**Background**

A toy brand that sells mostly online wants a small two-legged robot for children of three and up. It is a touch-sensing dancing toy: it walks, turns, dances and talks, lights up, and answers a hand laid on its head. Broken limbs, dead drives and hair caught in the works are what send such toys back, and parcels are dropped on the way out.

**Goals**

- Walk forward and back with legs that visibly step, and turn on the spot.
- Cover a metre in ten seconds on a hard floor, on fresh cells.
- Move arms and head in time with the steps. A child can also pose the arms and tilt the head, and they stay put.
- Play for an hour without a break on one set of cells.
- Obey the brand's existing 38 kHz infrared remote.

**Constraints**

- As packed, with its arms down: at most 260 mm high, 170 mm wide and 95 mm deep. Under 500 g with cells.
- Runs at 6 V from ordinary replaceable cells. They can be reached only with a tool, and a reversed cell does no harm.
- Stands on a 10 degree slope, whichever way it faces.
- Toy safety to ASTM F963 and IEC 62115. No small part comes loose under a 67 N pull, a 0.45 N m twist, or four drops from 0.9 m onto a hard floor.
- A foot held fast while the toy walks damages nothing. Hair and carpet fluff stay out of the works.
- 100,000 a year. This is a cheap toy: after safety, cost decides.
- The maker is a general toy works with its own toolroom, plastics shop, decorating and assembly lines. Nearby suppliers offer pressed, turned, cast and wire parts, rubber, textiles, electronics, small motors and packaging.

**Design reasoning**

**What has to step, and what has to drive**

A robot that truly lifts a foot must first bring its weight over the other one. With legs 73 mm apart and shoes 42 mm wide, the body has to shift at least 15 mm sideways at each step, which needs another driven axis. A single motor in the torso working both legs by cranks is cheaper, but cannot turn on the spot. So I keep both soles on the floor and put a motor with wheels in each shoe. Driving the shoes in turn, or one faster than the other, makes the legs step, driving both makes a slide, and driving them opposite ways makes a turn.

The legs then carry no motors. A leg that is one strut with free pivots at hip and ankle would fold up, so each is a parallelogram. The leg shell is one bar, and a 3 mm acetal link 11 mm ahead of it is the other. Both are 50 mm between pivots, so the sole stays flat and the torso upright. At 10 degrees each way a shoe moves 50 × sin 10° = 8.7 mm to each side of centre.

**One rocker for legs, arms and head**

More motors for arms and head would break the price. Instead each hip has a lever inside the torso, and both levers work on the balls of one rocker on the upright axis. One leg goes back as the other advances, and the rocker turns the neck. With the balls 21.3 mm above the hips and 11 mm off centre, 10 degrees at the hip gives 20 at the neck. The same levers swing 19.6 mm shoulder cranks through 15 degrees.

The body's weight tries to splay the legs. About 3 N above the hips gives 3 × 50 × sin 10° = 26 N mm. Two springs of 1.7 N/mm, 9 mm above the hips, are squeezed or released by 1.56 mm and return 2 × 1.7 × 1.56 × 9 = 48 N mm, so the weight does not splay the legs.

Hand posing needs friction. A 15 N wave washer with a mean radius of 5.65 mm holds about 15 × 0.25 × 5.65 = 21 N mm, taking friction as 0.25, and the smaller face opposite adds some more. The head tilts about its own centre, so its weight of about 0.9 N has little leverage. An arm of about 0.2 N at 35 mm needs 7 N mm. An arm forced in its swing slips on an O-ring on the crank, at an estimated 40 N mm.

**Fitting a drive in a shoe**

The inside of the shoe is about 38 mm wide. A 130-size motor laid across it takes 37 mm with terminals and shaft, and leaves no room for a gearbox. It lies lengthwise, and a crown gear turns the drive through a right angle. The train is 8:24, 10:30, 10:30 and 10:27 at module 0.5, or 72.9 to 1. At 10,070 rpm under load the axle makes 138 rpm, and 20 mm tyres give 0.145 m/s.

At 62 % efficiency the axle has 0.7 × 72.9 × 0.62 = 32 mN m at rated load. Spreading the legs against their springs takes a few mN m. The driver limits each motor to 0.45 A, which is 63 mN m at the axle. Even with the whole 4.7 N weight on one pair of tyres at a friction of 1, they slip at 47 mN m, so a toy that is held back, but not pressed down, spins its wheels before the motor stalls.

Gears are acetal, on motor shaft, 2 mm steel pins and axle, in a closed nylon box. Two free rollers carry the front of each shoe, 51.5 mm ahead of the axle.

**Cells and electronics**

Two motors at rated load draw about 0.55 A, and the rest about 0.1 A. AAA cells would struggle to last the hour, so I take four AA. Motor and gears fill the shoes, so the cells go in the torso's back. That puts 92 g some 22 mm behind the centre, which costs stability. Ribs beside each plus plate let a cell's pip through and hold off the flat end of a reversed cell. A polarity guard backs them up.

A push button in the head would need a moving crown. A copper foil glued under a fixed crown senses the hand through the plastic, provided that the paint has no metal flake. The infrared receiver sits behind a smoked polycarbonate visor. Five leads pass through the hollow neck and two down each leg, with slack at the joints. The motors ramp over 0.15 s: 0.145 / 0.15 is about 0.1 g, under the 0.13 g that would rock the body.

**Shells that open straight**

At 100,000 a year the plastic parts are injection moulded. Shells are ABS, 2 mm thick in head and torso and 1.7 to 1.8 mm in limbs and shoes. Each splits on a seam where both halves draw straight, with 1.5 degrees on the skins and 3 degrees where tool faces shut on each other. Only hip frame and neck post need slides. Linkage, gears, wheels and rollers are acetal; ankles and shoulders run ABS on ABS, whose wear is to be tested. Axles and roller pins are headed from wire, and contacts are stamped. Most of the screws are one 2.3 × 8 tapping size.

The safety pull sizes the joints:

- **Hip:** 67 N sideways at the shoe, 61.5 mm below the hip, on a key of 107 mm³ section modulus gives 39 MPa in acetal, which yields at about 65 MPa.
- **Arm:** a forward pull of 67 N on the hand acts 28 mm beyond the cap on an 8 × 7 mm tongue, 67 × 28 / 65 = 29 MPa in ABS, which yields at about 45 MPa. At 5 mm thick the tongue would bear 67 × 28 / 33 = 57 MPa.
- **Neck:** 0.45 N m is stopped by two lugs at about 12.5 mm radius, 18 N each.

**Building it face down**

Drives are closed first, then shoes round drives, legs round shoes, and arms round hands. The torso front lies face down in a nest and takes the light, main board, hip frame, speaker and head. The legs slide in, springs and hip cap close the linkage, and the arms hook into their levers. The back goes on with five screws. Its battery leads are folded, so it can lie beside the front for repair. The user opens only the battery door, whose screw stays captive.

**Check against the brief**

The tests that this list calls for hold up the release.

- Stepping, turning and dancing: to be tested. Where one shoe stands while the other steps, only the friction of its gears holds it, and turning on the spot makes the tyres scrub.
- A metre in ten seconds, on fresh cells: met on paper, by the slide with ease and by the walk only just. The slide, with both shoes driven, takes 6.9 s. With one shoe driven at a time a metre would take at least 14 s, and longer with the ramps. In the walk the slower shoe therefore rolls on at 0.07 m/s instead of standing: (0.145 + 0.07) / 2 = 0.108 m/s, or 9.3 s, though the legs then swing half as fast. That leaves only 7 % for a slow motor, so the walk has to be timed, and the slower shoe sped up if it is late.
- Arms and head move with the steps: met, up to 15 and 20 degrees each way at full stride. Holding a pose: met on paper; the friction is to be tested.
- An hour's play: expected, as it takes 0.65 Ah and an alkaline AA gives about 1 Ah at this load; to be tested.
- Remote: a 38 kHz receiver is planned on the head board, but not drawn yet. The brand must be asked for its codes; range to be tested, like the touch through the crown.
- Size: met, about 233 high, 151 wide and 85 deep with arms down, of 260, 170 and 95.
- Mass: not shown. The estimate is 480 of 500 g: 470 g for the parts in the model, and some 10 g for leads and the parts on the boards, which have to be weighed before release.
- 6 V, tool access, reversed cells: met, by four 1.5 V cells, a screwed door, and ribs 6 mm apart that a 7 mm flat end can't pass.
- 10 degree slope: to be tested. The cells sit behind centre, and by estimate the centre of mass lies 90 mm up and 4 mm behind the middle. Facing uphill moves it back by 90 × tan 10° = 16 mm. Play in the legs may let the body lean back by an estimated 3 to 5.5 degrees. With the body's mass 96 mm above the ankles, that adds up to 96 × sin 5.5° × 3 / 4.7 = 6 mm. This makes 26 mm, and the tyres stand at 27.5 mm, the thinnest margin in the design. So a skid under each heel, 0.6 mm clear of the floor and 39 mm behind the middle, catches a toy that tips. It tips by 0.6 / 11.5 = 0.05, which moves the centre of mass by another 90 × 0.05 = 5 mm, to 31 of the 39 mm. Facing downhill takes 16 − 4 + 6 = 18 of the 24 mm to the rollers, sideways 16 of 48 mm. The slope also turns the axles with 4.7 × sin 10° × 10 = 8 mN m, and the drives' hold against it has to be measured.
- 67 N and 0.45 N m: the hip key holds on paper, and so does the arm tongue, at 29 MPa for a forward pull on the hand, to be tested. The cap's stub, sized at 27 MPa for a pull on the forearm 35 mm beyond its bearing, takes the hand's pull at 49 mm: 27 × 49 / 35 = 38 MPa, to be tested. A fore-and-aft pull on a shoe puts 67 × 50 / 14.5 = 231 N on a hip lever's stop, to be tested. On the frame's 2.4 × 1.9 mm stop face that is 51 MPa even if the whole face bears, past the yield of ABS, and the tilted lever meets only its edge. So this stop must first be enlarged, and sloped to meet the lever flat. Neck post and battery door have yet to be worked out at 67 N, and the arm's stops at 0.45 N m. Still to be tested are the glued visor, crown, ear domes, chest window, belly plate and hands, the stretched tyres, and the pressed wheels and roller pins.
- Drops, and the rest of both safety standards: to be tested.
- Held foot: to be tested. Slip and current limit bound the load on the gears, but a blocked motor of 6 ohms still makes 0.45² × 6 = 1.2 W of heat. So the controller reads the current and cuts off a motor that stays at its limit; a heating test sets how soon.
- Hair and fluff: to be tested. The gears are closed in. Fibres could still wind into the 0.3 mm gap between box and wheel, so a skirt on each wheel overlaps the axle's boss on the box by 0.6 mm and covers this gap. The rollers have no skirt, and need one if hair winds round their pins.
- Cost: not costed; parts, tools and assembly must be priced first.

One trade-off stays. The two motor plugs are alike, so a swap reverses the turns, and the final test must catch it.

design.py (build123d, millimetres) builds the pieces and their assembly, and ends with product, the parts list, where each made piece names the folder of its shop programs. Its other words: bodies: what moves as one, the first standing still; joins: how the copies of a body hold; joints: a tree, each at 0 in the pose drawn; holds_by: the pair that keeps a setting, or hand, or load; flexible: thin and springy; stops: copies that meet at the end of a range; loops: pins that close a linkage; couples: gears, screws, belts and cables; rolls: how it runs on the floor; springs: their two ends; cables: drawn only; order: each copy with the way it comes from, and how far; show: about six seconds of the product at work; along: threaded on before the wire is fixed; in_place: wound, tied or threaded where it sits; yearly: how many are made in a year; spec: the ratings, loads, sizes and flows of such a product; drives: what moves each axis. Part 1 of 4:

FILE: design.py
"""Touch-sensing dancing toy robot: a motor in each shoe, parallelogram legs, and a rocker that swings arms and head."""

import functools
import math
from bisect import bisect
from collections import namedtuple
from itertools import accumulate

from build123d import *


# Mouldings are drawn with Z along the pull and Y up. FRONT stands those that part front from back (X to the right),
# SIDE those that part left from right (X toward the heel). In an outline, a point with a third entry is a corner.
FRONT, SIDE = Plane.XZ.location, Plane.YZ.location
Form = namedtuple("Form", "rows along start end", defaults=("x", None, None))
CORNER = True

# Axes
HEAD_Z = 186
SHOULDER_X, SHOULDER_Z = 39, 124.3
LEG_X, HIP_Z, ANKLE_Z = 36.4, 76.5, 26.5
LINK_AHEAD = 11  # the link's pivots ahead of hip and ankle
HEAD_TILT, TILT_END = 9, 10
STRIDE, NECK_TURN, ARM_SWING = 10, 20, 15  # each way
SPREAD_END = 40
SPREAD = {1: 17, -1: 20}

# Moulding
DRAFT, PIN_DRAFT, SKIN_DRAFT = 0.7, 0.55, 1.5
SHUT_DRAFT = 3  # the edges of windows, along which cavity and core shut on each other
GATE_SUNK, GATE_POCKET_D = 0.5, 1.4  # a gate's vestige stays in its pocket
CORNER_R, ROOT_R = 0.8, 0.5  # inside corners between walls, and at the roots of ribs and bosses
WALL, LIMB_WALL, RIB = 2, 1.7, 1.3
INLAY, GROOVE_W, GROOVE_DEEP = 0.8, 0.6, 0.35
LIP_H, LIP_FROM, LIP_T = 1.5, 1, 0.9
PLAY, GLUE, TIGHT, LEAD_IN = 0.1, 0.05, 0.04, 0.4
PEG_D, POLE = 2.5, 0.5  # POLE: the flat on top of a turned dome
PEG_FLOAT = 0.3  # the pegs of visor and window stand in slots, which take up the mouldings' shrinkage
FAR = 50
# Bosses and wells for 2.3 tapping screws
SCREW_D, PILOT_D, CLEAR_D, BOSS_D, WELL_D, HEAD_BORE, WELL_FLOOR = 2.3, 1.85, 2.5, 5, 7.4, 4.8, 1.6
SCREW_L, SCREW_LONG = 8, 12
PILOT_DEEP = 7.4

# Outer forms. A row is: place along the form, from and to across it, height off the parting, fullness, ridge line.
HEAD_A, HEAD_B, HEAD_C = 55.2, 46.4, 40.5
HEAD = Form(tuple((HEAD_A * math.sin(t), -HEAD_B * math.cos(t), HEAD_B * math.cos(t), (HEAD_C + (HEAD_B - HEAD_C) * math.sin(t) ** 6) * math.cos(t), 2)
                  for t in (math.radians(k) for k in range(-80, 81, 5))))
TORSO_ROWS = ((56, 37.8, 31), (93, 38.7, 32), (103, 38.8, 32.2), (112, 37.8, 31.5), (119, 35.7, 29.8), (126, 33.2, 26.4), (131.5, 30.8, 22), (134.8, 28, 18), (136.5, 24, 13.5),
              (137.1, 18, 8), (137.3, 11, 2.8))
TORSO = {1: Form(tuple((z, -wide, wide, deep, 2.3) for z, wide, deep in TORSO_ROWS), "y", (28, 2)),
         -1: Form(tuple((z, -wide, wide, deep * 0.88, 2.6) for z, wide, deep in TORSO_ROWS), "y", (28, 2))}
LEG = Form(((8, -23, 29, 23.6, 2.4), (20, -22, 28.5, 24, 2.4), (30, -20.4, 27.5, 23.3, 2.4), (37.5, -18, 25.5, 21.1, 2.4), (44.5, -15.4, 21.5, 18, 2.3), (51, -12.8, 16.2, 14.3, 2.2),
            (54, -12.4, 14.6, 13.4, 2.2), (59, -12.2, 13.8, 12.8, 2.2), (62, -11.6, 12.8, 11.7, 2.2), (63.6, -11.3, 12, 11.1, 2.2), (66, -12.6, 12.3, 11.7, 2.1),
            (70, -14.2, 12.8, 12.3, 2.1), (89, -14.8, 13, 12.4, 2)), "y", None, (13.5, 2))
SOLE_Z, SHOE_RIDGE = 1.7, 8.5
SHOE = Form(tuple((y, SOLE_Z, top, wide, (5, n), SHOE_RIDGE) for y, top, wide, n in (
    (-43, 26.4, 21.2, 2.5), (-11, 29.8, 21, 2.4), (0, 33.6, 20.6, 2.3), (11, 35.6, 20.4, 2.3), (19, 34.2, 20.4, 2.5), (24.5, 32, 20.4, 2.8),
    (42, 31.6, 20.4, 2.8))), "x", (22, 2.5), (13, 3.6))  # the heel, which covers the wheels
BULB = Form(((-4, -5.8, 6.8, 6.3, 2), (1, -9.5, 10.8, 9.5, 2), (6, -12.1, 13.4, 11.7, 2), (11, -13, 14.5, 12.5, 2), (16, -12.7, 14.1, 12.2, 2), (21, -11, 12.6, 11, 2), (28, -6.8, 9, 7.8, 2)))
UPPER_ARM = Form(((6, -8.6, 8.8, 7.8, 2), (10, -9.4, 10, 8.5, 2), (14, -9.3, 10.3, 8.6, 2), (18.5, -8, 9.4, 7.9, 2), (22.5, -5.6, 7, 6, 2), (25, -3, 4.4, 3.8, 2)))
HAND = Form(((-39, 25.6, 49, 10, 2.4), (-30.5, 24.8, 49.2, 10.3, 2.3), (-24, 25.8, 47.4, 9.6, 2.2), (-18, 28.2, 43.8, 8, 2), (-12, 31.3, 38.8, 5.2, 2)), "y", (5.5, 2.6))

# Head
VISOR = ((0, 8.1), (15, 8.9), (26, 10.6), (31.5, 11.2), (35, 9.5), (36.8, 5.5), (38, -3), (38.6, -10.3, CORNER), (30, -15.5), (19, -18.6), (10.5, -16.6), (4.5, -13.5), (0, -12.5))
VISOR_PROUD, VISOR_PEG = 0.7, (31, -1)
MOUTH, MOUTH_DEEP = ((0, -29.3), (3.6, -29.7), (5.2, -31.6), (4.2, -35), (2, -37.1), (0, -37.6)), 0.5
CROWN, CROWN_PROUD = ((0, 37.6), (11, 36.9), (13.5, 34.8), (19, 33.6), (19, 55)), 0.4
FOIL_A, FOIL_B, FOIL_T, FOIL_Y = 15, 11.5, 0.1, 43.2  # touch electrode under the crown
EAR_D, EAR_FROM, EAR_EDGE, EAR_TIP, EAR_DOME_D = 34.4, 45.3, 51.3, 58.2, 29
EAR_FLANGE_D, EAR_FLANGE_T, EAR_SPIGOT_D, EAR_WALL = 36.6, 1.3, 26.4, 1.5
EAR_GATE_FLAT = EAR_DOME_D / 2 - GATE_SUNK  # a flat for the gate on the dome's edge faces the back of the head
EYE, EYE_D, IR_D = (19.5, -3), 10, 14  # openings behind the visor
TIE_POST, TIE_POST_D, TIE_POST_END, TIE_Z = (0, -24), 3, 12.8, 15  # the head's leads are tied to a post
TIE_BUNDLE, TIE_W, TIE_T, TIE_HEAD = 4, 2.5, 1, (5, 4.7, 3.6)  # cable tie 2.5 x 100
HEAD_SCREWS, HEAD_JOINT = [(x, y) for x in (-33, 33) for y in (-27, 27)], 9
HEAD_BOARD_W, HEAD_BOARD_H, HEAD_BOARD_Y, HEAD_BOARD_Z, HEAD_BOARD_SCREW = 50, 26, -4, 23.6, (10, 5)
BOARD_T, BAFFLE_T, BAFFLE_H = 1.6, 1.2, 7.6
# Neck
NECK_D, NECK_WALL, NECK_FROM, NECK_TO, NECK_FLANGE_D = 20, 2.4, 130, 147.5, 24
NECK_FLANGES = ((130.6, 133.4), (136.3, 137.9))  # under the collar and on it
COLLAR_Z, COLLAR_W = 136.2, 17
NECK_SLOT_R, GATE_FLAT = NECK_D / 2 + 3 * PLAY, 44.3  # a flat for the gate at the edge of the head's slot
BLADE_T, PIVOT_D, PIVOT_SPIGOT_D, PIVOT_FLOOR, PIVOT_BORE, PIVOT_PILOT_D = 2.4, 13.6, 5.8, 2, 10.6, 2.35
FIN_X, FIN_T, FIN_ROOT, FIN_TIP = 5.2, 1.6, 8, 6  # two fins take a knock on the head
LUG_R, LUG_T, LUG_FROM, LUG_H, NECK_STOP_X = 13.6, 3, 131.5, 1.8, 11.3  # two lugs end the neck's turn on ribs of the torso
NECK_STOP_Z = LUG_R * math.sin(math.radians(NECK_TURN)) + LUG_T / 2 * math.cos(math.radians(NECK_TURN))
# Wave spring washer for bearing 624, 15 N at its working height (free 1.2): friction for the head's tilt and the arms' spread
WAVE_D, WAVE_BORE, WAVE_T, WAVE_GAP, WAVE_LAND_H, WAVE_SEAT_D = 12.6, 10, 0.2, 0.8, 0.5, 13
PIVOT_SEAT = -BLADE_T / 2 - WAVE_GAP
SHUTTER_R, SHUTTER_T, SHUTTER_ARC = 41.6, 1.5, 36

# Torso
WINDOW = ((0, 119.2), (14, 118), (26, 115.1), (28.8, 113.6, CORNER), (30.2, 108.5), (30.4, 104.4, CORNER), (29.4, 99.3), (27.3, 95.5, CORNER), (15, 91.6), (0, 90))
WINDOW_PROUD, WINDOW_PEG, LIGHT_Y = 0.4, (25.5, 104), 104
BELLY = ((0, 89.8), (10.8, 90.6, CORNER), (10.8, 68.9, CORNER), (7.6, 68.9, CORNER), (6.3, 70.2, CORNER), (0, 70.2))
BELLY_LINE, BELLY_PEG = ((0, 87.3), (11.5, 88.2)), (6, 79)
CHEST_LINE = ((0, 124.2), (16.5, 124, CORNER), (21, 127.2, CORNER), (26.5, 126.7), (30.2, 125.9))
SIDE_LINE, FLANK_LINE = ((31.2, 103.6), (35.4, 103.8)), ((29.6, 126), (32.4, 119), (34.3, 111), (35.4, 103.8), (35.4, 94.3))
APRON_LINE = ((0, 59.6), (8, 61), (15, 65.5), (20.5, 73), (22.8, 80), (23.6, 85.5, CORNER), (25.8, 88.3, CORNER), (31.5, 90.8, CORNER), (36, 94.9))
VENTS, VENT_Y, VENT_W, VENT_H = (21.2, 24.2, 27.2), 119.4, 1.7, 4.2
NOTCH_X, NOTCH_Y, THIGH_CLEAR = 28.7, 79.5, {1: (16.4, 13.6), -1: (14.8, 13.6)}
SOCKET_R = 13.1
TORSO_SCREWS = [(s * x, y) for s in (-1, 1) for x, y in ((18, 132.5), (33.7, 98))]
WAIST_SCREW = (0, 72.5)
# Three ribs carry a shoulder: the inner bearing, a keeper for its flange, the outer bearing. From x, to x, lower edge and journal
SHOULDER_RIBS = ((15.8, 18.8, 117.8, 10), (23.4, 24.6, 118, 11), (27.2, 29.2, 111, 17))
PROP_Y, PROP_REACH = 114, 3  # the back's inner rib reaches under the front's, which must let the main board pass
FENCE_Y = (93, 110)  # a fence keeps the battery leads' service loop from the crank
# Battery bay for four AA cells (IEC LR6, 14.5 x 50.5), in a hump on the back
CELL_D, CELL_L, CELL_PITCH, BAY_Y = 14.3, 50.3, 14.5, 95.2
BAY_X, BAY_HALF, BAY_FLOOR, BAY_RIM, BAY_WALL = 26.6, 29.2, -14.8, -29.8, 1.5
CELL_YS = [BAY_Y + (k - 1.5) * CELL_PITCH for k in range(4)]
CELL_UP = 7.3
DOOR_T, DOOR_TAB_X, DOOR_TAB_W, DOOR_TAB_L, DOOR_TAB_T, DOOR_SCREW = 2, 5.5, 5, 1.7, 1.4, (0, 61.5)
INSERT_D, INSERT_L, INSERT_SUNK, DOOR_EAR_W, DOOR_HOLE = 3.5, 4, 0.5, 8, 2.7  # brass insert M2.5
RETAINER_D, RETAINER_BORE, RETAINER_T = 4.6, 2.1, 0.3  # springs over the door screw's thread and keeps it in the door
HOOD_X, HOOD_TOP, SWITCH_Y, SWITCH_HOLES, SWITCH_TRAVEL = 13, 135.2, 130.5, 15, 3
CONTACT_T, CONTACT_W, CONTACT_H, CONTACT_BAR, CONTACT_R, TAIL_W, TAIL_L, TAIL_HOLE, CONTACT_GAP = 0.2, 5.6, 13.8, 3, 0.6, 4.6, 8.9, (1.2, -7.7), 0.6
BARB_W, BARB_ROOT, BARB_L, BARB_OUT, TAIL_SLOT = 1.8, -6.3, 4.8, 1.2, 1
TAIL_SLIT, TAIL_LUG_H = 0.3, 4  # a slit for the tail's edges and a lug behind it keep a contact upright in the empty bay
# A conical coil at each minus pole nests flat without a set, and presses a cell of 49.2 to 50.5 with 3.5 to 4.6 N
CELL_SPRING_BASE, CELL_SPRING_TIP, CELL_SPRING_WIRE, CELL_SPRING_FREE = 9.8, 4.4, 0.55, 8
CELL_SPRING_L = 2 * (BAY_X - CONTACT_T) - CELL_L
# Two ribs at each plus plate let the LR6 pip (5.5 x 1) through, and hold off the flat end (7 across) of a reversed cell
GUARD_GAP, GUARD_W, GUARD_PROUD, GUARD_H = 6, 1.25, 0.8, 10.5
CELLS = [((-1) ** k, y) for k, y in enumerate(CELL_YS)]  # the side of its plus pole, and its height
BARB_ANGLE = math.degrees(math.asin(BARB_OUT / BARB_L))
BRIDGES = [(-1, BAY_Y - CELL_PITCH), (1, BAY_Y), (-1, BAY_Y + CELL_PITCH)]
TERMINALS = [(1, CELL_YS[0]), (1, CELL_YS[3])]
# Boards and speaker
MAIN_BOARD_W, MAIN_BOARD_H, MAIN_BOARD_Y, MAIN_BOARD_Z, MAIN_BOARD_SCREW = 46, 30, 102.5, 20, 19.5
LIGHT_BOARD_W, LIGHT_BOARD_H, LIGHT_BOARD_T, LIGHT_BOARD_Z, LIGHT_PEG_X, LIGHT_PEG_D = 32, 9, 1, 25.6, 13.5, 2
SPEAKER_D, SPEAKER_H, SPEAKER_RIM, SPEAKER_RIM_H, SPEAKER_TRAY, SPEAKER_FLOOR, SPEAKER_CUP, SPEAKER_VENT = 28, 5, 2, 0.6, 2.6, 22, 13.5, 2.2
SPEAKER_Y, SPEAKER_RIM_T = 62.9, SPEAKER_RIM_H + 0.5
# Upright connectors. end: past the outer pin; off: the body's middle from the row of pins; top: with its plug in
Series = namedtuple("Series", "name amps pitch end width off high wall floor top pin tail hole")
PH = Series("JST PH", 2, 2, 1.95, 4.5, -0.55, 6, 0.5, 1.8, 8, 0.5, 3, 0.75)
ZH = Series("JST ZH", 1, 1.5, 1.5, 3.5, -0.45, 4.5, 0.4, 1.2, 5.6, 0.5, 2.7, 0.73)
PICOBLADE = Series("Molex PicoBlade", 1, 1.25, 1.5, 3.2, 0.45, 4.2, 0.4, 0.9, 4.9, 0.3, 2.3, 0.5)
# Each plug goes in beside the linkage, after the unit that it belongs to. Only the two motors' plugs are alike, and these have the same pin-out.
Socket = namedtuple("Socket", "x y turn pins series")
SOCKETS = {"battery": Socket(-19.8, 10, 90, 3, PH), "head": Socket(9.3, 10.5, 0, 5, PH), "light": Socket(19.5, 9.8, 0, 2, ZH),
           "left motor": Socket(-18, -8.4, 0, 2, PH), "right motor": Socket(18, -8.4, 0, 2, PH), "speaker": Socket(-7, -8.4, 0, 2, PICOBLADE)}
step_from = lambda at, reach, angle: (at[0] + reach * math.cos(math.radians(angle)), at[1] + reach * math.sin(math.radians(angle)))
socket_pin = lambda name, k: step_from(SOCKETS[name], (k - (SOCKETS[name].pins - 1) / 2) * SOCKETS[name].series.pitch, SOCKETS[name].turn)
HEAD_PADS, LIGHT_PADS = [*((6.4 - 3.2 * k, -10.4) for k in range(5)), (16, -10.4)], [(-9.4, -1.8), (-9.4, 1.8)]
GRILLE, GRILLE_W, GRILLE_L = (-8, -4, 0, 4, 8), 2, 10

# Linkage
LEVER_X, LEVER_T, LEVER_W, LEVER_L, LEVER_HUB_D, LEVER_SHAFT_D, LEVER_BORE, LEVER_SPIGOT_D, LEVER_FROM = 11, 3, 8.6, 34.2, 13.2, 11, 5.6, 9, 6
KEY_D, KEY_FLATS, KEY_L, KEY_PLAY = 10.6, 8.6, 14.2, 0.06  # through both halves of the thigh: 67 N sideways at the shoe bends it with 39 MPa
FORK_D = 4  # the rocker's balls and the cranks' pins
ROCKER_Z = HIP_Z + LEVER_X * math.sin(math.radians(NECK_TURN)) / math.tan(math.radians(STRIDE))
CRANK_L = (SHOULDER_Z - HIP_Z) * math.sin(math.radians(STRIDE)) / math.sin(math.radians(STRIDE + ARM_SWING))
CRANK_X, CRANK_T, CRANK_W, SHANK_D, SHANK_NECK_D, SHANK_NECK, SHANK_END = 13, 2.5, 6, 4.2, 2.8, (-10.8, -9.1), -7.8
RING_BORE, RING_CORD, RING_X, RING_GROOVE_D, RING_GROOVE_W = 4, 2, -12, 7.4, 2.6  # O-ring 4 x 2, squeezed a fifth: a forced arm slips on it at about 40 N mm
ROCKER_W, ROCKER_T, ROCKER_TOP, JOURNAL_D, JOURNAL_Y, JOURNAL_L, JOURNAL_PLAY = 6, 2.4, 137, 4, 88, 2.6, 0.4
SPINE_T, SPINE_LOW, SPINE_H, FRAME_RIB_T, FRAME_RIB_H = 3.6, 2.8, 4.5, 1.5, 4.5  # the rocker's spine and the frame's ribs carry a push on the head
HIP_EYE, HIP_EYE_HALF, TENON_HALF = (6.1, 9.1), 7.5, 4  # the inner bearing is a closed eye, tenoned into the cap
SADDLE, SADDLE_HALF = (21.3, 24.3), 8.2  # the outer one is split, with a screw beside each prong
KEEPER, KEEPER_HALF, KEEPER_Z = (12.8, 14.6), 5.8, 4  # a rib of the cap keeps the lever in its eye
FRAME_T, FRAME_FROM, FRAME_TO, FRAME_SCREW, FRAME_SUNK, FRAME_WEB = 2, 68.8, 91, (17, 79.5), 0.5, (10, 86)
HIP_CAP_T, HIP_CAP_RIB_H = 2, 3
HIP_CAP_SCREWS = [(s * 19.2, HIP_Z + way * 8.5) for s in (-1, 1) for way in (-1, 1)]
STUB_D, STUB_PILOT_D, STUB_PILOT_L, GUSSET_HALF, LINK_T, LINK_EYES, LINK_PIVOTS = 6.6, 2.05, 10, 7, 3, (8, 7), (4, 3)
LINK = ((-3.2, -2.2), (2.3, -10.2), (4.6, -29), (4.6, -38.6), (-2.7, -47.9), (2.3, -52.5), (13.5, -41), (13.5, -12), (9, -7.8), (6, -5.5), (3.8, 0.9))  # yields at 240 N
LINK_PLAY = 0.05  # its eyes set the body's pitch, and are held closer than other bearings
SPRING_UP, SPRING_D, SPRING_WIRE, SPRING_COILS, SPRING_FREE = 9, 4.5, 0.5, 5, 8.2  # 1.7 N/mm: the pair rights the legs nearly twice as hard as the body's weight splays them
SPRING_L, SPRING_PEG_L, SPRING_CUP = 5.9, 2, (6.2, 4.8)
STOP_Z = (LEVER_W / 2 + (FRAME_TO - HIP_Z) * math.sin(math.radians(STRIDE))) / math.cos(math.radians(STRIDE))

# Arm, drawn about the shoulder at half its spread
CAP_R, CAP_EDGE, CAP_TOP, CAP_WALL = 12.7, (11.3, 6.5), 12.4, 1.7
CAP_FLANGE_D, CAP_FLANGE_T, CAP_PIVOT_D = 14, 1.4, 5.1  # the stub steps up toward the ball: 67 N on the forearm bends it with 27 MPa
TONGUE_T, ARM_TONGUE_W, CAP_RIB_T = 7, 8, 1  # the same pull on the hand bends the arm's tongue with 29 MPa; two ribs in each half of the cap bear it
UPPER_ARM_CORE = (17.4, 4, 3.8)
UPPER_ARM_RIB, UPPER_ARM_RIB_W, RELIEF = ((12.6, 8), (15, 7.5), (17.5, 6.4), (19.2, 5.3)), 1.6, 0.35
BULB_AT, BULB_ANGLE, BULB_SCREW = (17, -1.3), -45.5, 10.5
BULB_ENDS = ((0, 6), (22.9, -12))  # place and slant of its two end faces
BULB_RIB = ((4.8, 8.3), (10, 10.4), (16, 10.5), (20.6, 9))
BULB_RIB_W, BULB_RIB_H, END_WALL = 2.4, 0.6, 1.5
WRIST_W, WRIST_T, WRIST_HEAD_W, WRIST_HEAD_T = 9, 2.5, 13, 2
HAND_PEGS, HAND_NOTCH = ((31.5, -31), (43, -31)), ((34, -43), (38.6, -43), (37.6, -37.6), (36.2, -37.6))
HAND_PAD_Y, HAND_PAD = -23.5, (3.8, 4.8)  # the oval on the back of the hand
CLAW_Z = 4.2
FINGER = ((42.6, -35.5, 3.5, 2.2), (42.2, -39.5, 3.3, 2.2), (40.9, -44, 2.3, 1.8), (39.5, -47.4, 1.2, 1.1), (39.2, -48.1, 0.6, 0.5))
THUMB = ((29.2, -33.5, 2.4, 2.1), (28.9, -37.5, 2.3, 2.1), (28.5, -41, 1.7, 1.6), (28.3, -43.4, 1.1, 1), (28.3, -44, 0.6, 0.5))

# Leg
THIGH_FLAT = LEG_X - NOTCH_X - 0.5
THIGH_CHAMFER = ((62.6, THIGH_FLAT), (56.5, 15.5))
SCOOP_BACK, SCOOP_HALF, SCOOP_R = -6.9, 5.5, 4
# Just past the stride the hem lands on the shoe, in front and behind, and spares the link
HEM = ((-30, 30.4), (-19, 29.8), (-13.2, 26.2), (-9.8, 20), (-5.2, 13.9), (1, 11.6), (7, 13.4), (12.5, 20.4), (16.5, 29), (20.5, 34.3), (25, 37.2), (34, 38.8))
HEM_NOTCH = ((31.75, 0), (31.2, 10.2), (27, 12.6), (20, 12.6), (19.3, 0))
KNEE_CREASES, SHIN_RIBS, SHIN_RIB_W = (50.1, 63.5), (((-2, 47), (-4.6, 39.8)), ((3.6, 47), (5.2, 39.8))), 1.6
SHIN_PANEL, SHIN_PANEL_H = ((0, 45.8), (4.5, 44.9), (8.2, 41.5), (10.6, 35), (11.9, 26, CORNER)), 0.4
KNEE_PAD, SIDE_PAD, PAD_H = ((0, 50.8), (5, 51.1), (3.2, 55.6), (0, 55.9)), ((-4, 51.6), (6, 51.6), (4.2, 58), (-2.2, 58)), 0.7
ANKLE_BOSS = ((11.7, 17), (11.4, 22.6), (8.6, 25.2), (7.2, 25.4), (6.6, 26.2), (0, 26.8))  # radius and height of its steps
ANKLE_PEG_D, ANKLE_FACE, ANKLE_PEG_END = 5, 20, 15.5
LEG_SCREWS = ((-10.5, 42), (14.5, 44.5), (7, 71))
WIRE_HOLE = (0.3, 68.4, 3.2)
HIP_BOSS_D, HIP_BOSS_FROM = 13.6, 2  # round the lever's key in each half, clear of the link
# Shoe
SHOE_WALL, INSTEP_SLOT, WHEEL_SLOT_L = 1.8, (-15, 6.6), 16.4
SHOE_SCREWS, SHOE_TIE, SHOE_TIE_D, SHOE_TIE_Z = ((-37.6, 7), (11, 31.4)), (-2.8, 6.4), 4.6, -12
TOE_LINE, VAMP_LINE = ((-45, 12.6), (-36, 14.4), (-28, 18.2), (-22, 23), (-19, 28)), ((-29.4, 17.4), (-16, 17.2))
TOE_BUMPER = ((0, 6.1), (13.6, 5.8), (15.2, 3.2), (0, 2.9))
WELT_PAD = ((-30, 4.6), (-28.4, 8.4), (-15.6, 8.4), (-14, 4.6))
HEEL_SKID, SKID_HALF, SKID_R = (37.4, 39.4, 0.6, 8), 11, 0.6  # just clear of the floor behind the tyres, it catches a toy that tips back
# Foot drive, module 0.5: 8 to 24, 10 to 30, 10 to 30, 10 to 27
MODULE, BACKLASH, SHIFT, PIN_D, GEAR_BORE = 0.5, 0.05, 0.35, 2, 2.15
MESH_IN = 0.05  # the pins stand closer by this, since the load parts the gears by the play of their bores; the axle stands further off, since the floor lifts it
MOTOR_TEETH, CROWN_TEETH, PINION_TEETH, GEAR_TEETH, OUTPUT_TEETH = 8, 24, 10, 30, 27
RATIO = CROWN_TEETH / MOTOR_TEETH * (GEAR_TEETH / PINION_TEETH) ** 2 * OUTPUT_TEETH / PINION_TEETH
TYRE_STRETCH = 0.4
SKIRT_BORE, SKIRT_D, SKIRT_L = 4.8, 6.4, 0.9  # each wheel's skirt overlaps the axle's boss on the box, and keeps hair out of the gap between them
TYRE_D, TYRE_W, WHEEL_D, WHEEL_W, WHEEL_FROM, WHEEL_SEAT_L = 20, 4.5, 16, 5.5, 10.3, 4.5
AXLE_END_D, AXLE_COLLAR_D, AXLE_COLLAR_T = 1.8, 3.2, 0.8  # the knurled ends pass the output gear's bore and the bearings without touching
MOTOR_D, MOTOR_FLATS, MOTOR_L, MOTOR_CAP, MOTOR_TABS, MOTOR_BOSS, MOTOR_SHAFT_L = 20.1, 15.1, 25, 5, 3, (6.1, 1.6), 9  # size 130
MOTOR_AT, MOTOR_PINION_L = (-7, 13.5), 4  # the pinion's bore is 0.04 under the shaft, as the motor's maker asks
STAGE, LAST_STAGE = MODULE * (PINION_TEETH + GEAR_TEETH) / 2 - MESH_IN, MODULE * (PINION_TEETH + OUTPUT_TEETH) / 2 + MESH_IN
CROWN_AT, TRAIN_ANGLES = step_from(MOTOR_AT, 12.5, 0), [27, 4]
SECOND_AT = step_from(CROWN_AT, STAGE, TRAIN_ANGLES[0])
THIRD_AT = step_from(SECOND_AT, STAGE, TRAIN_ANGLES[1])
TRAIN_ANGLES.append(-math.degrees(math.asin((THIRD_AT[1] - TYRE_D / 2) / LAST_STAGE)))  # the axle lies behind the third gear, since the body leans back in its play
AXLE_AT = step_from(THIRD_AT, LAST_STAGE, TRAIN_ANGLES[2])
CROWN_ROOT, CROWN_TIP, CROWN_DISC, CROWN_SPAN, CROWN_PINION_L = 2.75, 1.7, 1.25, (-1.5, 4.15), 4.25
CROWN_TOOTH = ((5.9, 0.19, 0.48), (6.9, 0.11, 0.71))  # radius, and half its width at tip and root
CROWN_FLOAT, GEAR_FLOAT, MOTOR_PLAY, THRUST_PAD_D = 0.05, 0.15, 0.05, 2.4  # the crown backs on its seat and on a pad behind the mesh: contact ratio 1.15 at least
GEAR_GATE_R, ROLLER_GATE_R = 3.5, 2.55  # the gates lie clear of the faces that run
GEAR_T, GEAR_PINION_L, GEAR_HUB, SECOND_Z, THIRD_Z, OUTPUT_Z = 2, 2.9, 0.4, -1.2, -3.8, -6.5
BOX_INSIDE, BOX_WALL, BOX_BOSS_D, BOX_PIN_FROM, BOX_PIN_L = {1: 4.8, -1: 7.6}, 1.3, 3.8, -9, 16
BOX_SCREWS, BOX_PEGS, BOX_PEG_D, CRADLE_END = ((-2.3, 20.3), (13.6, 6.9)), ((-13, 13.5, 11.6), (8, 20, 9.2)), 3.5, -19
ROLLER_AT, ROLLER_D, ROLLER_FROM, ROLLER_W, LINK_PIN_L = (-24, 4.5), 9, 9.4, 3.6, 10
ROLLER_PIN_D, ROLLER_PIN_HEAD, ROLLER_PIN_TIP_L = 2.5, (4.2, 0.7), 4.5  # each roller turns on the plain shank of its own pin, whose knurled tip grips in the shoe
ROLLER_SEAT = ROLLER_FROM + ROLLER_W + 2 * PLAY


def closed(row, depth, power):
    """Rows that close the end of a form over depth: power 2 is a dome, more is squarer."""
    x, y0, y1, high, n0, n1, ridge = row
    sizes = (0.12, 0.2, 0.3, 0.4, 0.5, 0.6, 0.7, 0.8, 0.87, 0.93, 0.97, 0.99, 1)
    reach = lambda f: depth * (0.96 * (1 - (1 - f ** power) ** (1 / power)) + 0.04 * f)
    return [(x + reach(f), ridge + (y0 - ridge) * f ** (n1 / n0), ridge + (y1 - ridge) * f, high * f, n0, n1, ridge) for f in sizes]


def even(form):
    """The form's rows at even steps, on curves that pass through the given ones and never overshoot them."""
    rows = [(*r[:4], *(r[4] if isinstance(r[4], tuple) else (r[4], r[4])), r[5] if len(r) > 5 else (r[1] + r[2]) / 2) for r in form.rows]
    if form.start:
        rows = closed(rows[0], *form.start) + rows[1:]
    if form.end:
        rows = rows[:-1] + closed(rows[-1], -form.end[0], form.end[1])[::-1]
    steps = [math.hypot(b[0] - a[0], max(abs(v - u) for u, v in zip(a[1:4], b[1:4]))) for a, b in zip(rows, rows[1:])]
    rates = [[(v - u) / h for u, v in zip(a, b)] for a, b, h in zip(rows, rows[1:], steps)]
    slopes = [rates[0], *([2 * p * q / (p + q) if p * q > 0 else 0 for p, q in zip(a, b)] for a, b in zip(rates, rates[1:])), rates[-1]]
    out, count = [], min(max(round(sum(steps) / 2.4), 14), 40)
    for i in range(count):
        s, k = i * sum(steps) / (count - 1), 0
        while k < len(steps) - 1 and s > steps[k]:
            s, k = s - steps[k], k + 1
        t, h = s / steps[k], steps[k]
        out.append([(1 + 2 * t) * (1 - t) ** 2 * a + t * (1 - t) ** 2 * h * p + t * t * (3 - 2 * t) * b + t * t * (t - 1) * h * q for a, b, p, q in zip(rows[k], rows[k + 1], slopes[k], slopes[k + 1])])
    return out


def arch(x, y0, y1, high, n0, n1, ridge, slope, count=8):
    """Points over one row from parting to parting, closer where it bends; both flanks lean in by slope, the draft."""
    flanks = []
    for edge, n in ((y0, n0), (y1, n1)):
        lean = math.copysign(min(slope * high, 0.4 * abs(edge - ridge)), edge - ridge)
        turns = [(1 - math.cos(k * math.pi / 200)) * math.pi / 4 for k in range(201)]
        fine = [(ridge + (edge - ridge - lean * math.sin(t) ** (2 / n)) * abs(math.cos(t)) ** (2 / n), high * math.sin(t) ** (2 / n)) for t in turns]
        run = [0, *accumulate(map(math.dist, fine, fine[1:]))]
        run = [s / run[-1] * 0.65 + t / turns[-1] * 0.35 for s, t in zip(run, turns)]
        spots = [(bisect(run, k / count) - 1, k / count) for k in range(count)]
        flanks.append([Vector(x, *(a + (b - a) * (s - run[i]) / (run[i + 1] - run[i]) for a, b in zip(fine[i], fine[i + 1]))) for i, s in spots])
    return [*flanks[0], Vector(x, ridge, high), *flanks[1][::-1]]


@functools.cache
def net(form):
    """Points on the outside of a form, with the way inward at each, and the lean of each row at the parting."""
    rows = even(form)
    near = lambda items, k: (items[max(k - 1, 0)], items[min(k + 1, len(items) - 1)])
    leans = [math.tan(math.radians(SKIN_DRAFT)) * min(math.hypot(1, max(abs(b[1] - a[1]), abs(b[2] - a[2])) / (b[0] - a[0])), 4) for a, b in (near(rows, k) for k in range(len(rows)))]
    points = [arch(*row, lean) for row, lean in zip(rows, leans)]
    inward = []
    for k, row in enumerate(points):
        across = [Vector(0, leans[k], 1), *((b - a).normalized() * (c - b).length + (c - b).normalized() * (b - a).length for a, b, c in zip(row, row[1:], row[2:])), Vector(0, leans[k], -1)]
        inward.append([way.cross(b - a).normalized() for way, a, b in zip(across, *near(points, k))])
    return points, inward, leans


@functools.cache
def body(form, inset=0.0, side=1):
    """The half of a form on one side of its parting, as a smooth solid whose surface lies inset below the outside."""
    points, inward, leans = net(form)
    place = lambda p: Vector(p.X, p.Y, side * p.Z) if form.along == "x" else Vector(p.Y, p.X, side * p.Z)
    arches = []
    for k, (row, ways, lean) in enumerate(zip(points, inward, leans)):
        moved = [p + way * inset for p, way in zip(row, ways)]
        end_x = sum(p.X for p in moved) / len(moved)
        moved = [Vector(end_x if k in (0, len(points) - 1) else p.X, p.Y, p.Z if q.Z else 0) for p, q in zip(moved, row)]
        ends = [Vector(0, lean, 1) * moved[1].Z, Vector(0, lean, -1) * moved[-2].Z]
        arches.append(Edge.make_spline([place(p) for p in moved], [place(v) for v in ends], parameters=list(range(len(moved))), scale=False))
    skin = Shell.make_loft([Wire([a]) for a in arches]).faces()[0]
    rails, caps = ([e for e in skin.edges() if (abs((e @ 0.5).Z) < 1e-4) == flat] for flat in (True, False))
    chords = [Edge.make_line(e @ 0, e @ 1) for e in caps]
    solid = Solid(Shell([skin, Face(Wire([*rails, *chords])), *(Face(Wire([e, c])) for e, c in zip(caps, chords))]))
    return solid.fix() if solid.volume > 0 else Solid(solid.wrapped.Reversed())


def grown(points, by):
    """An outline moved outward all round."""
    turn = math.copysign(by, sum(a[0] * b[1] - a[1] * b[0] for a, b in zip(points, [*points[1:], points[0]]))) * (1 if by >= 0 else -1)
    out = []
    for a, b, c in zip([points[-1], *points], points, [*points[1:], points[0]]):
        u, v = (Vector(q[1] - p[1], p[0] - q[0]).normalized() for p, q in ((a, b), (b, c)))
        move = (u + v) * (turn / (1 + u.dot(v)))
        out.append((b[0] + move.X, b[1] + move.Y, *b[2:]))
    return out


def both_sides(half):
    """A right half, from the middle out, with its left half."""
    return [*half, *((-p[0], *p[1:]) for p in half[::-1] if p[0])]


def across(half):
    """A line that runs from the middle out, drawn on to the left."""
    return [*((-p[0], *p[1:]) for p in half[:0:-1]), *half]


def stroke(line, width):
    """The outline of a band along a line."""
    banks = [[], []]
    for k, p in enumerate(line):
        a, b = line[max(k - 1, 0)], line[min(k + 1, len(line) - 1)]
        u, v = (Vector(q[1] - o[1], o[0] - q[0]).normalized() for o, q in ((a, p) if k else (p, b), (p, b) if k < len(line) - 1 else (a, p)))
        for bank, way in zip(banks, (1, -1)):
            move = (u + v) * (way * width / 2 / (1 + u.dot(v)))
            bank.append((p[0] + move.X, p[1] + move.Y, *(p[2:] if 0 < k < len(line) - 1 else (CORNER,))))
    return banks[0] + banks[1][::-1]


def rounded(line, width):
    """The outline of a band with round ends."""
    band = stroke(line, width)
    tips = [step_from(end, width / 2, math.degrees(math.atan2(end[1] - near[1], end[0] - near[0]))) for near, end in (line[-2:], line[1::-1])]
    return [*band[:len(line)], tips[0], *band[len(line):], tips[1]]


def patch(points, z0=0.0, z1=FAR):
    """A prism on an outline that curves from corner to corner."""
    corners = [k for k, p in enumerate(points) if len(p) > 2]
    ring = [Vector(p[0], p[1], z0) for p in points]
    runs = [(ring * 2)[a:b + 1] for a, b in zip(corners, [*corners[1:], corners[0] + len(ring)])] if corners else []
    edges = [Edge.make_spline(run) if len(run) > 2 else Edge.make_line(*run) for run in runs] or [Edge.make_spline(ring, periodic=True)]
    return Solid.extrude(Face(Wire(edges)), (0, 0, z1 - z0))


def block(points, z0, z1, draft=DRAFT, radius=0.0):
    """A prism on a polygon at z0 that narrows toward z1 by its draft; a negative draft widens it."""
    shrink = abs(z1 - z0) * math.tan(math.radians(draft))
    wires = [Wire.make_polygon([(p[0], p[1], z) for p in grown(points, -by)]) for z, by in ((z0, 0), (z1, shrink))]
    if radius:
        wires = [w.fillet_2d(radius - by, w.vertices()) for w, by in zip(wires, (0, shrink))]
        return Solid.make_loft(wires, ruled=True)
    low, high = ([Vector(p[0], p[1], z) for p in grown(points, -by)] for z, by in ((z0, 0), (z1, shrink)))
    flanks = [Face(Wire.make_polygon([low[k - 1], low[k], high[k], high[k - 1]])) for k in range(len(low))]
    return Solid(Shell([*map(Face, wires), *flanks])).fix()


def slab(x0, x1, y0, y1, z0, z1, draft=DRAFT, radius=0.0):
    return block([(x0, y0), (x1, y0), (x1, y1), (x0, y1)], z0, z1, draft, radius)


def lean_over(height):
    """How far a window's edge leans in over its height."""
    return height * math.tan(math.radians(SHUT_DRAFT))


def split_block(points, z0, z1, parting=0.0):
    """A prism drafted both ways from its parting."""
    return block(points, parting, z0).fuse(block(points, parting, z1))


def split_slab(x0, x1, y0, y1, half, parting=0.0):
    return split_block([(x0, y0), (x1, y0), (x1, y1), (x0, y1)], parting - half, parting + half, parting)


def post(x, y, d, z0, z1, draft=DRAFT):
    """A round post of diameter d at z0 that narrows toward z1 by its draft."""
    base = Plane((x, y, z0), x_dir=(0.6, 0.8, 0), z_dir=(0, 0, z1 - z0))
    return Solid.make_cone(d / 2, d / 2 - abs(z1 - z0) * math.tan(math.radians(draft)), abs(z1 - z0), base) if draft else Solid.make_cylinder(d / 2, abs(z1 - z0), base)


def peg(x, y, d, z0, z1, draft=DRAFT):
    """A post with a lead-in at its tip."""
    shoulder = z1 - math.copysign(LEAD_IN, z1 - z0)
    tip_d = d - 2 * abs(shoulder - z0) * math.tan(math.radians(draft))
    return post(x, y, d, z0, shoulder, draft).fuse(post(x, y, tip_d, shoulder, z1, 45))


def mouth(x, y, d, z, side):
    """The lead-in of a hole that begins at z and runs toward side."""
    return post(x, y, d + 2 * (LEAD_IN + PLAY), z - side * PLAY, z + side * (LEAD_IN + PLAY), 45)


def gate_pocket(r, z):
    """The dimple for a pin gate, in a face at z that looks up."""
    return post(r, 0, GATE_POCKET_D, z - GATE_SUNK, z + PLAY, -15)


def rod(d, a, b):
    way = Vector(b) - Vector(a)
    return Solid.make_cylinder(d / 2, way.length, Plane(a, x_dir=way.cross(Vector(0, 0, 1)), z_dir=way))


def along_x(d, x0, x1):
    return rod(d, (x0, 0, 0), (x1, 0, 0))


def flange(d, y0, y1):
    """A disc about Y whose faces are drafted from the parting."""
    return rod(d, (0, y0 - 1, 0), (0, y1 + 1, 0)) & split_slab(-d, d, y0, y1, d / 2 + 1)


def boss(x, y, z0, side, d=BOSS_D):
    return post(x, y, d, z0, side * FAR, -DRAFT)


def pilot(x, y, z0, side, deep=PILOT_DEEP):
    return post(x, y, PILOT_D, z0 - side * 0.5, z0 + side * deep, PIN_DRAFT)


def well(x, y, z0, side):
    """The bore in which a screw's head goes down to the floor of its well."""
    return boss(x, y, z0 + side * WELL_FLOOR, side, HEAD_BORE)


def well_hole(x, y, z0, side):
    return post(x, y, CLEAR_D, z0 - side * 0.5, z0 + side * (WELL_FLOOR + 0.5), 0)


def wave_land(x, y, z0):
    """The step that centres a wave washer."""
    return post(x, y, WAVE_BORE - 2 * PLAY, z0, z0 - WAVE_LAND_H)


def pilot_ring(x, y, side):
    """The ring on a well that takes the end of the other half's boss."""
    return post(x, y, WELL_D - 0.1, 0, -side, 2) - post(x, y, BOSS_D + 1.5 * PLAY, side, -2 * side, -2)


def rim(form, outer, inner, z):
    """A band round the parting between two depths under the outside, from z = 0 to z."""
    flat = lambda inset: body(form, inset).faces().filter_by(GeomType.PLANE).sort_by(SortBy.AREA)[-1].outer_wire()
    return Solid.extrude(Face(flat(outer), [flat(inner)]), (0, 0, z))


def lip(form):
    return rim(form, LIP_FROM, LIP_FROM + LIP_T, -LIP_H)


def rebate(form):
    return rim(form, LIP_FROM - PLAY / 2, WALL + 0.4, -LIP_H - 2 * PLAY)


def inlay(form, outline, proud):
    """A plate that lies in a recess of a shell and follows its curve."""
    return (patch(outline, 5) & body(form, -proud)) - body(form, INLAY - GLUE)


def groove(form, lines, start=5.0):
    first, *others = (patch(stroke(line, GROOVE_W), start, FAR) for line in lines)
    return first.fuse(*others) - body(form, GROOVE_DEEP)


def lengthwise(outline, x0, x1):
    """A prism along X on an outline in Y and Z."""
    return Solid.extrude(Face(Wire.make_polygon([(x0, y, z) for y, z in outline])), (x1 - x0, 0, 0))


def surface_z(form, x, y, inset=0.0):
    """How high a form stands over a point of its parting."""
    return max(point.Z for point, _ in body(form, inset).find_intersection_points(Axis((x, y, 0), (0, 0, 1))))


def open_groove(form, line, side):
    """A groove down a steep flank. Its lower bank lies square to the pull, and so leaves no lip."""
    sections = []
    for x, y in line:
        inner, outer, floor = x - GROOVE_W / 2, x + 4 * GROOVE_W, surface_z(form, x + GROOVE_W / 2, y)
        sections.append(Wire.make_polygon([(side * u, y, floor + z) for u, z in ((inner, 0), (outer, 0), (outer, 4), (inner, 4))]))
    return Solid.make_loft(sections)


def lip_relief(form, line):
    """Takes the lip off the lower bank of a groove that runs across a steep underside, and fades out at both ends."""
    sections = []
    for k, (x, y) in enumerate(line):
        floor = surface_z(form, x, y - GROOVE_W / 2, GROOVE_DEEP + GLUE if 0 < k < len(line) - 1 else -GLUE)
        sections.append(Wire.make_polygon([(x, y - u, floor + z) for u, z in ((0, 0), (4 * GROOVE_W, 0), (4 * GROOVE_W, 4), (0, 4))]))
    return Solid.make_loft(sections)


def rooted(room, where=lambda edge: True):
    """A shell's room, rounded where its ribs and bosses meet the skin."""
    room = room.solid()
    skin = room.faces().filter_by(GeomType.BSPLINE)
    return room.fillet(ROOT_R, [edge for face in skin for edge in face.edges() if abs((edge @ 0.5).Z) > PLAY and where(edge)])


def mirrored(part, about):
    with BuildPart() as other:
        add(part)
        mirror(about=about, mode=Mode.REPLACE)
    return other.part


# Head

def head_openings():
    """The neck's slot, whose ends stop the tilt, the ear holes, and the opening under the crown."""
    tilt, r = math.radians(TILT_END), NECK_SLOT_R
    with BuildPart() as slot:
        for drop in (HEAD_B - 12, HEAD_B + 6):
            with BuildSketch(Plane.XZ.offset(drop)):
                SlotCenterToCenter(2 * (drop * math.tan(tilt) + NECK_D / 2 / math.cos(tilt) - r), 2 * r)
        loft(ruled=True)
    with BuildPart() as crown:
        with BuildSketch(Plane.XZ.offset(-HEAD_B - 2)):
            Ellipse(FOIL_A + 1.3, FOIL_B + 1.3)
        extrude(amount=9)
    ears = [rod(EAR_D + 2 * PLAY, (s * (EAR_FROM + 0.5), 0, 0), (s * 60, 0, 0)) for s in (-1, 1)]
    return [slot.part.solid(), crown.part.solid(), *ears]


def gate_flat():
    return slab(-NECK_D, NECK_D, -FAR, -GATE_FLAT, -NECK_D, NECK_D, 0)


def ear_ribs(side):
    """Two ribs at each ear, between which its flange is trapped."""
    ribs = []
    for s in (-1, 1):
        inner = slab(s * (EAR_FROM - 0.3 - RIB), s * (EAR_FROM - 0.3), -30, 30, 0, side * 30, -DRAFT) - rod(EAR_D - 3, (0, 0, 0), (s * 60, 0, 0))
        ribs += [inner, slab(s * (EAR_FROM + EAR_FLANGE_T + 0.3), s * 60, -30, 30, 0, side * 30, -DRAFT)]
    return ribs


def crown_recess(side):
    return block(grown(both_sides(CROWN), PLAY), 0, side * FAR, -0.6) - body(HEAD, INLAY, side)


def pivot_well():
    return boss(0, 0, PIVOT_SEAT - PIVOT_FLOOR, -1, PIVOT_BORE)


HEAD_BOARD_SCREWS = [(s * HEAD_BOARD_SCREW[0], HEAD_BOARD_SCREW[1]) for s in (-1, 1)]

EYES = [(s * EYE[0], EYE[1]) for s in (-1, 1)]
BAFFLE_Z = HEAD_BOARD_Z + BOARD_T


def make_head_front():
    bosses = [boss(x, y, HEAD_JOINT, 1) for x, y in HEAD_SCREWS] + [boss(x, y, BAFFLE_Z + BAFFLE_T, 1) for x, y in HEAD_BOARD_SCREWS]
    with BuildPart() as head:
        add(body(HEAD))
        add(rooted(body(HEAD, WALL).cut(*bosses, boss(*TIE_POST, TIE_POST_END, 1, TIE_POST_D), *ear_ribs(1))), mode=Mode.SUBTRACT)
        add(lip(HEAD).cut(slab(-22, 22, -60, 60, -3, 3, 0), slab(EAR_FROM - 3, 60, -40, 40, -3, 3, 0), slab(-60, 3 - EAR_FROM, -40, 40, -3, 3, 0)))
        add(crown_recess(1), mode=Mode.SUBTRACT)
        add(patch(grown(both_sides(VISOR), PLAY), 5) - body(HEAD, INLAY), mode=Mode.SUBTRACT)
        add(patch(both_sides(MOUTH), 5) - body(HEAD, MOUTH_DEEP), mode=Mode.SUBTRACT)
        add([*head_openings(), gate_flat()], mode=Mode.SUBTRACT)
        with BuildSketch(Plane.XY.offset(BAFFLE_Z)):  # light for the eyes, the infrared receiver's view, and the visor's pegs
            with Locations(*EYES):
                Circle(EYE_D / 2)
            with Locations((0, EYE[1])):
                Circle(IR_D / 2)
            with Locations(VISOR_PEG, (-VISOR_PEG[0], VISOR_PEG[1])):
                SlotCenterToCenter(2 * PEG_FLOAT, PEG_D + 2 * GLUE)
        extrude(amount=20, mode=Mode.SUBTRACT)
        add([pilot(x, y, HEAD_JOINT, 1, 10) for x, y in HEAD_SCREWS] + [pilot(x, y, BAFFLE_Z + BAFFLE_T, 1, 10) for x, y in HEAD_BOARD_SCREWS], mode=Mode.SUBTRACT)
    return head.part


def make_head_rear():
    wells = [boss(x, y, HEAD_JOINT, -1, WELL_D) for x, y in HEAD_SCREWS] + [boss(0, 0, PIVOT_SEAT, -1, PIVOT_D)]
    with BuildPart() as head:
        add(body(HEAD, 0, -1))
        add(rooted(body(HEAD, WALL, -1).cut(*wells, *ear_ribs(-1))), mode=Mode.SUBTRACT)
        add(rebate(HEAD).cut(slab(-21.7, 21.7, -60, 60, -3, 3, 0), slab(EAR_FROM - 2.7, 60, -40, 40, -3, 3, 0), slab(-60, 2.7 - EAR_FROM, -40, 40, -3, 3, 0)), mode=Mode.SUBTRACT)
        add([post(x, y, WELL_D, HEAD_JOINT, 0, -DRAFT) for x, y in HEAD_SCREWS])
        add(crown_recess(-1), mode=Mode.SUBTRACT)
        add([*head_openings(), gate_flat()], mode=Mode.SUBTRACT)
        add([pivot_well(), *(well(x, y, HEAD_JOINT, -1) for x, y in HEAD_SCREWS)], mode=Mode.SUBTRACT)
        add([post(0, 0, PIVOT_SPIGOT_D + 2 * PLAY, 0, -6, 0), mouth(0, 0, PIVOT_SPIGOT_D + 2 * PLAY, PIVOT_SEAT, -1), *(well_hole(x, y, HEAD_JOINT, -1) for x, y in HEAD_SCREWS)], mode=Mode.SUBTRACT)
    return head.part


def inlay_pegs(form, at):
    """Two pegs that pass through the shell behind an inlay."""
    top = surface_z(form, *at, 0.3)
    return [post(s * at[0], at[1], PEG_D, top + 2, top - 4, 0) & body(form, 0.1) for s in (-1, 1)]


def make_visor():
    with BuildPart() as visor:
        add(inlay(HEAD, both_sides(VISOR), VISOR_PROUD))
        add(inlay_pegs(HEAD, VISOR_PEG))
    return visor.part


def make_crown():
    with BuildPart() as land:  # flat, for the touch foil
        with BuildSketch(Plane.XZ.offset(-FOIL_Y)):
            Ellipse(FOIL_A + 1, FOIL_B + 1)
        extrude(amount=-6)
    with BuildPart() as crown:
        for side in (1, -1):
            add((block(both_sides(CROWN), 0, side * FAR, 0) & body(HEAD, -CROWN_PROUD, side)) - (body(HEAD, INLAY - GLUE, side) - land.part))
    return crown.part


def make_touch_foil():
    with BuildPart() as foil:
        with BuildSketch():
            Ellipse(FOIL_A, FOIL_B)
        extrude(amount=FOIL_T)
    return foil.part


EAR_SPHERE = ((EAR_D / 2) ** 2 + (EAR_TIP - EAR_EDGE) ** 2) / (2 * (EAR_TIP - EAR_EDGE))
ear_z = lambda r: EAR_TIP - EAR_FROM - EAR_SPHERE + math.sqrt(EAR_SPHERE ** 2 - r * r)
EAR_SEAT = ear_z(EAR_DOME_D / 2) - 1


def make_ear_rim():
    r, dome, spigot = EAR_D / 2, EAR_DOME_D / 2 + PLAY, EAR_SPIGOT_D / 2
    with BuildPart() as ear:
        with BuildSketch(Plane.XZ):
            with BuildLine():
                Polyline((dome, ear_z(dome)), (dome, EAR_SEAT), (spigot + 0.3, EAR_SEAT), (spigot, EAR_SEAT - 0.3), (spigot, EAR_SEAT - 2), (dome + 0.6, EAR_SEAT - 2),
                         (r - EAR_WALL - 0.1, ear_z(r) - 1), (r - EAR_WALL, 0), (EAR_FLANGE_D / 2, 0), (EAR_FLANGE_D / 2, EAR_FLANGE_T), (r + 0.03, EAR_FLANGE_T), (r - 0.03, ear_z(r)))
                ThreePointArc((r - 0.03, ear_z(r)), ((r + dome) / 2, ear_z((r + dome) / 2)), (dome, ear_z(dome)))
            make_face()
        revolve(axis=Axis.Z)
    return ear.part


def make_ear_dome():
    r, spigot = EAR_DOME_D / 2, EAR_SPIGOT_D / 2 - 0.08
    bore = spigot - RIB
    with BuildPart() as dome:
        with BuildSketch(Plane.XZ):
            with BuildLine():
                ThreePointArc((POLE, ear_z(POLE)), (r / 2, ear_z(r / 2)), (r, ear_z(r)))
                Polyline((r, ear_z(r)), (r, EAR_SEAT), (spigot, EAR_SEAT), (spigot, EAR_SEAT - 2.2), (spigot - 0.3, EAR_SEAT - 2.5), (bore + 0.05, EAR_SEAT - 2.5), (bore, ear_z(bore) - EAR_WALL - 0.1))
                ThreePointArc((bore, ear_z(bore) - EAR_WALL - 0.1), (bore / 2, ear_z(bore / 2) - EAR_WALL), (POLE, ear_z(POLE) - EAR_WALL))
                Polyline((POLE, ear_z(POLE) - EAR_WALL), (0, ear_z(POLE) - EAR_WALL), (0, ear_z(POLE)), (POLE, ear_z(POLE)))
            make_face()
        revolve(axis=Axis.Z)
        fillet(dome.edges().filter_by(GeomType.CIRCLE).filter_by(lambda edge: abs(edge.radius - bore) < GLUE / 2), CORNER_R)
        add(slab(EAR_GATE_FLAT, r + 1, -r, r, EAR_SEAT - 1, ear_z(0), 0), mode=Mode.SUBTRACT)
    return dome.part


def make_light_baffle():
    (screw_x, screw_y), (eye_x, eye_y) = HEAD_BOARD_SCREW, EYE
    with BuildPart() as baffle:
        with BuildSketch():
            with Locations((0, screw_y)):
                SlotCenterToCenter(2 * screw_x, BOSS_D + 1)
            for s in (-1, 1):
                with Locations(Location((s * (screw_x + eye_x) / 2, (screw_y + eye_y) / 2), -s * math.degrees(math.atan2(screw_y - eye_y, eye_x - screw_x)))):
                    Rectangle(math.dist(HEAD_BOARD_SCREW, EYE), 4)
            with Locations(*HEAD_BOARD_SCREWS):
                Circle(CLEAR_D / 2, mode=Mode.SUBTRACT)
        extrude(amount=BAFFLE_T)
        add([post(x, y, EYE_D + 2, 0, BAFFLE_H) for x, y in EYES])
        add([post(x, y, EYE_D - 0.6, -1, BAFFLE_H + 1) for x, y in EYES], mode=Mode.SUBTRACT)
    return baffle.part


def bare_board(width, height, thickness, holes, d):
    with BuildPart() as board:
        with BuildSketch():
            Rectangle(width, height)
            with Locations(*holes):
                Circle(d / 2, mode=Mode.SUBTRACT)
        extrude(amount=thickness)
    return board.part


HEAD_BOARD_HOLES = [(x, y - HEAD_BOARD_Y) for x, y in HEAD_BOARD_SCREWS]


def make_head_board():
    return bare_board(HEAD_BOARD_W, HEAD_BOARD_H, BOARD_T, HEAD_BOARD_HOLES, CLEAR_D)


def neck_bore(start):
    """The way for the head's leads, drafted for a core that draws downward."""
    top = NECK_D / 2 - NECK_WALL - 0.1
    return Solid.make_cone(top + (NECK_TO - start) * math.tan(math.radians(DRAFT)), top, NECK_TO - start, Plane((0, start, 0), x_dir=(1, 0, 0), z_dir=(0, 1, 0)))


def neck_blade():
    """The blade that carries the head's pivot, and its two fins."""
    r, eye, half = NECK_D / 2, PIVOT_D / 2, BLADE_T / 2
    root, seat = NECK_TO - 3, HEAD_Z - eye - 1.2
    fin = [(root, -FIN_ROOT), (NECK_TO, -FIN_ROOT), (seat, -3), (seat + 1, 0), (HEAD_Z, 0), (HEAD_Z - 1.5, FIN_TIP), (NECK_TO, FIN_ROOT), (root, FIN_ROOT)]
    with BuildPart() as blade:
        add(split_block([(1 - r, NECK_TO - 0.6), (r - 1, NECK_TO - 0.6), (eye - 0.2, HEAD_Z), (0.2 - eye, HEAD_Z)], -half, half))
        add([lengthwise(fin, -r, r) & split_slab(x - FIN_T / 2, x + FIN_T / 2, root - 1, HEAD_Z + 1, r) for x in (-FIN_X, FIN_X)])
        fillet(blade.edges().filter_by(Axis.Y).filter_by(lambda edge: edge.length > NECK_D), ROOT_R)
    return blade.part


def make_neck_post():
    r, half = NECK_D / 2, BLADE_T / 2
    arc = lambda radius: [step_from((0, HEAD_Z), radius, -90 + SHUTTER_ARC * k / 6) for k in range(-6, 7)]
    with BuildPart() as neck:
        add(rod(NECK_D, (0, NECK_FROM, 0), (0, NECK_TO, 0)) & split_slab(-NECK_D, NECK_D, NECK_FROM + 0.2, NECK_TO - 0.2, r + 1))
        add([flange(NECK_FLANGE_D, *span) for span in NECK_FLANGES])
        add(split_block(arc(SHUTTER_R) + arc(SHUTTER_R - SHUTTER_T)[::-1], -r - 1, r + 1))  # closes the head's slot
        add(neck_bore(NECK_FROM - 1), mode=Mode.SUBTRACT)
        with BuildSketch(Plane.XZ.offset(-NECK_FROM - 0.3)):  # web across the bore, with the rocker's socket
            Rectangle(NECK_D - NECK_WALL, BLADE_T - 0.4)
            Rectangle(ROCKER_W + 2 * RIB, ROCKER_T + 2 * RIB)
            Rectangle(SPINE_T + 2 * RIB, 2 * (SPINE_H + RIB))
        extrude(amount=NECK_FROM + 0.3 - NECK_TO, taper=-DRAFT)
        add([neck_blade(), post(0, HEAD_Z, PIVOT_D, -half, half, 0)])
        add([split_slab(s * (r - 1), s * LUG_R, LUG_FROM, LUG_FROM + LUG_H, LUG_T / 2) for s in (-1, 1)])
        add([peg(0, HEAD_Z, PIVOT_SPIGOT_D, 0, PIVOT_SEAT - PIVOT_FLOOR, 0), wave_land(0, HEAD_Z, -half), post(0, HEAD_Z, PIVOT_SPIGOT_D + 0.4, 0, 6.5)])
        add(post(0, HEAD_Z, PIVOT_PILOT_D, -4.5, 7, PIN_DRAFT), mode=Mode.SUBTRACT)
        with BuildSketch(Plane.XZ.offset(-ROCKER_TOP)):
            Rectangle(ROCKER_W - TIGHT, ROCKER_T - TIGHT)
            Rectangle(SPINE_T, 2 * SPINE_H - TIGHT)
        extrude(amount=8, mode=Mode.SUBTRACT)
        with BuildSketch(Plane.XZ.offset(-ROCKER_TOP)):
            Rectangle(ROCKER_W - 1.2, ROCKER_T - 0.4)
            Rectangle(SPINE_T - 0.3, 2 * SPINE_H - 1.2)
        extrude(amount=ROCKER_TOP + BLADE_T - NECK_TO, taper=DRAFT, mode=Mode.SUBTRACT)
    return neck.part


# Torso

def hip_notches(side, by=0.0):
    return [block(grown([(s * NOTCH_X, 45), (s * 46, 45), (s * 46, NOTCH_Y + 1.5), (s * NOTCH_X, NOTCH_Y)], by), 0, side * 40, -DRAFT) for s in (-1, 1)]


def collar_scoop(side, by=0.0):
    """The dip between the shoulders, in which the neck's flange turns."""
    steps = ((0, COLLAR_Z), (12.5, COLLAR_Z - 0.2), (32, COLLAR_Z - (8 if side > 0 else 0.5)))
    section = lambda z, y, w: Wire.make_polygon([(x, h, side * z) for x, h in ((-w + 2.5, y), (w - 2.5, y), (w + 2, y + 2.6), (w + 2, 146), (-w - 2, 146), (-w - 2, y + 2.6))])
    return Solid.make_loft([section(z, y - by, COLLAR_W + by / 2 + z / 40) for z, y in steps], ruled=True)
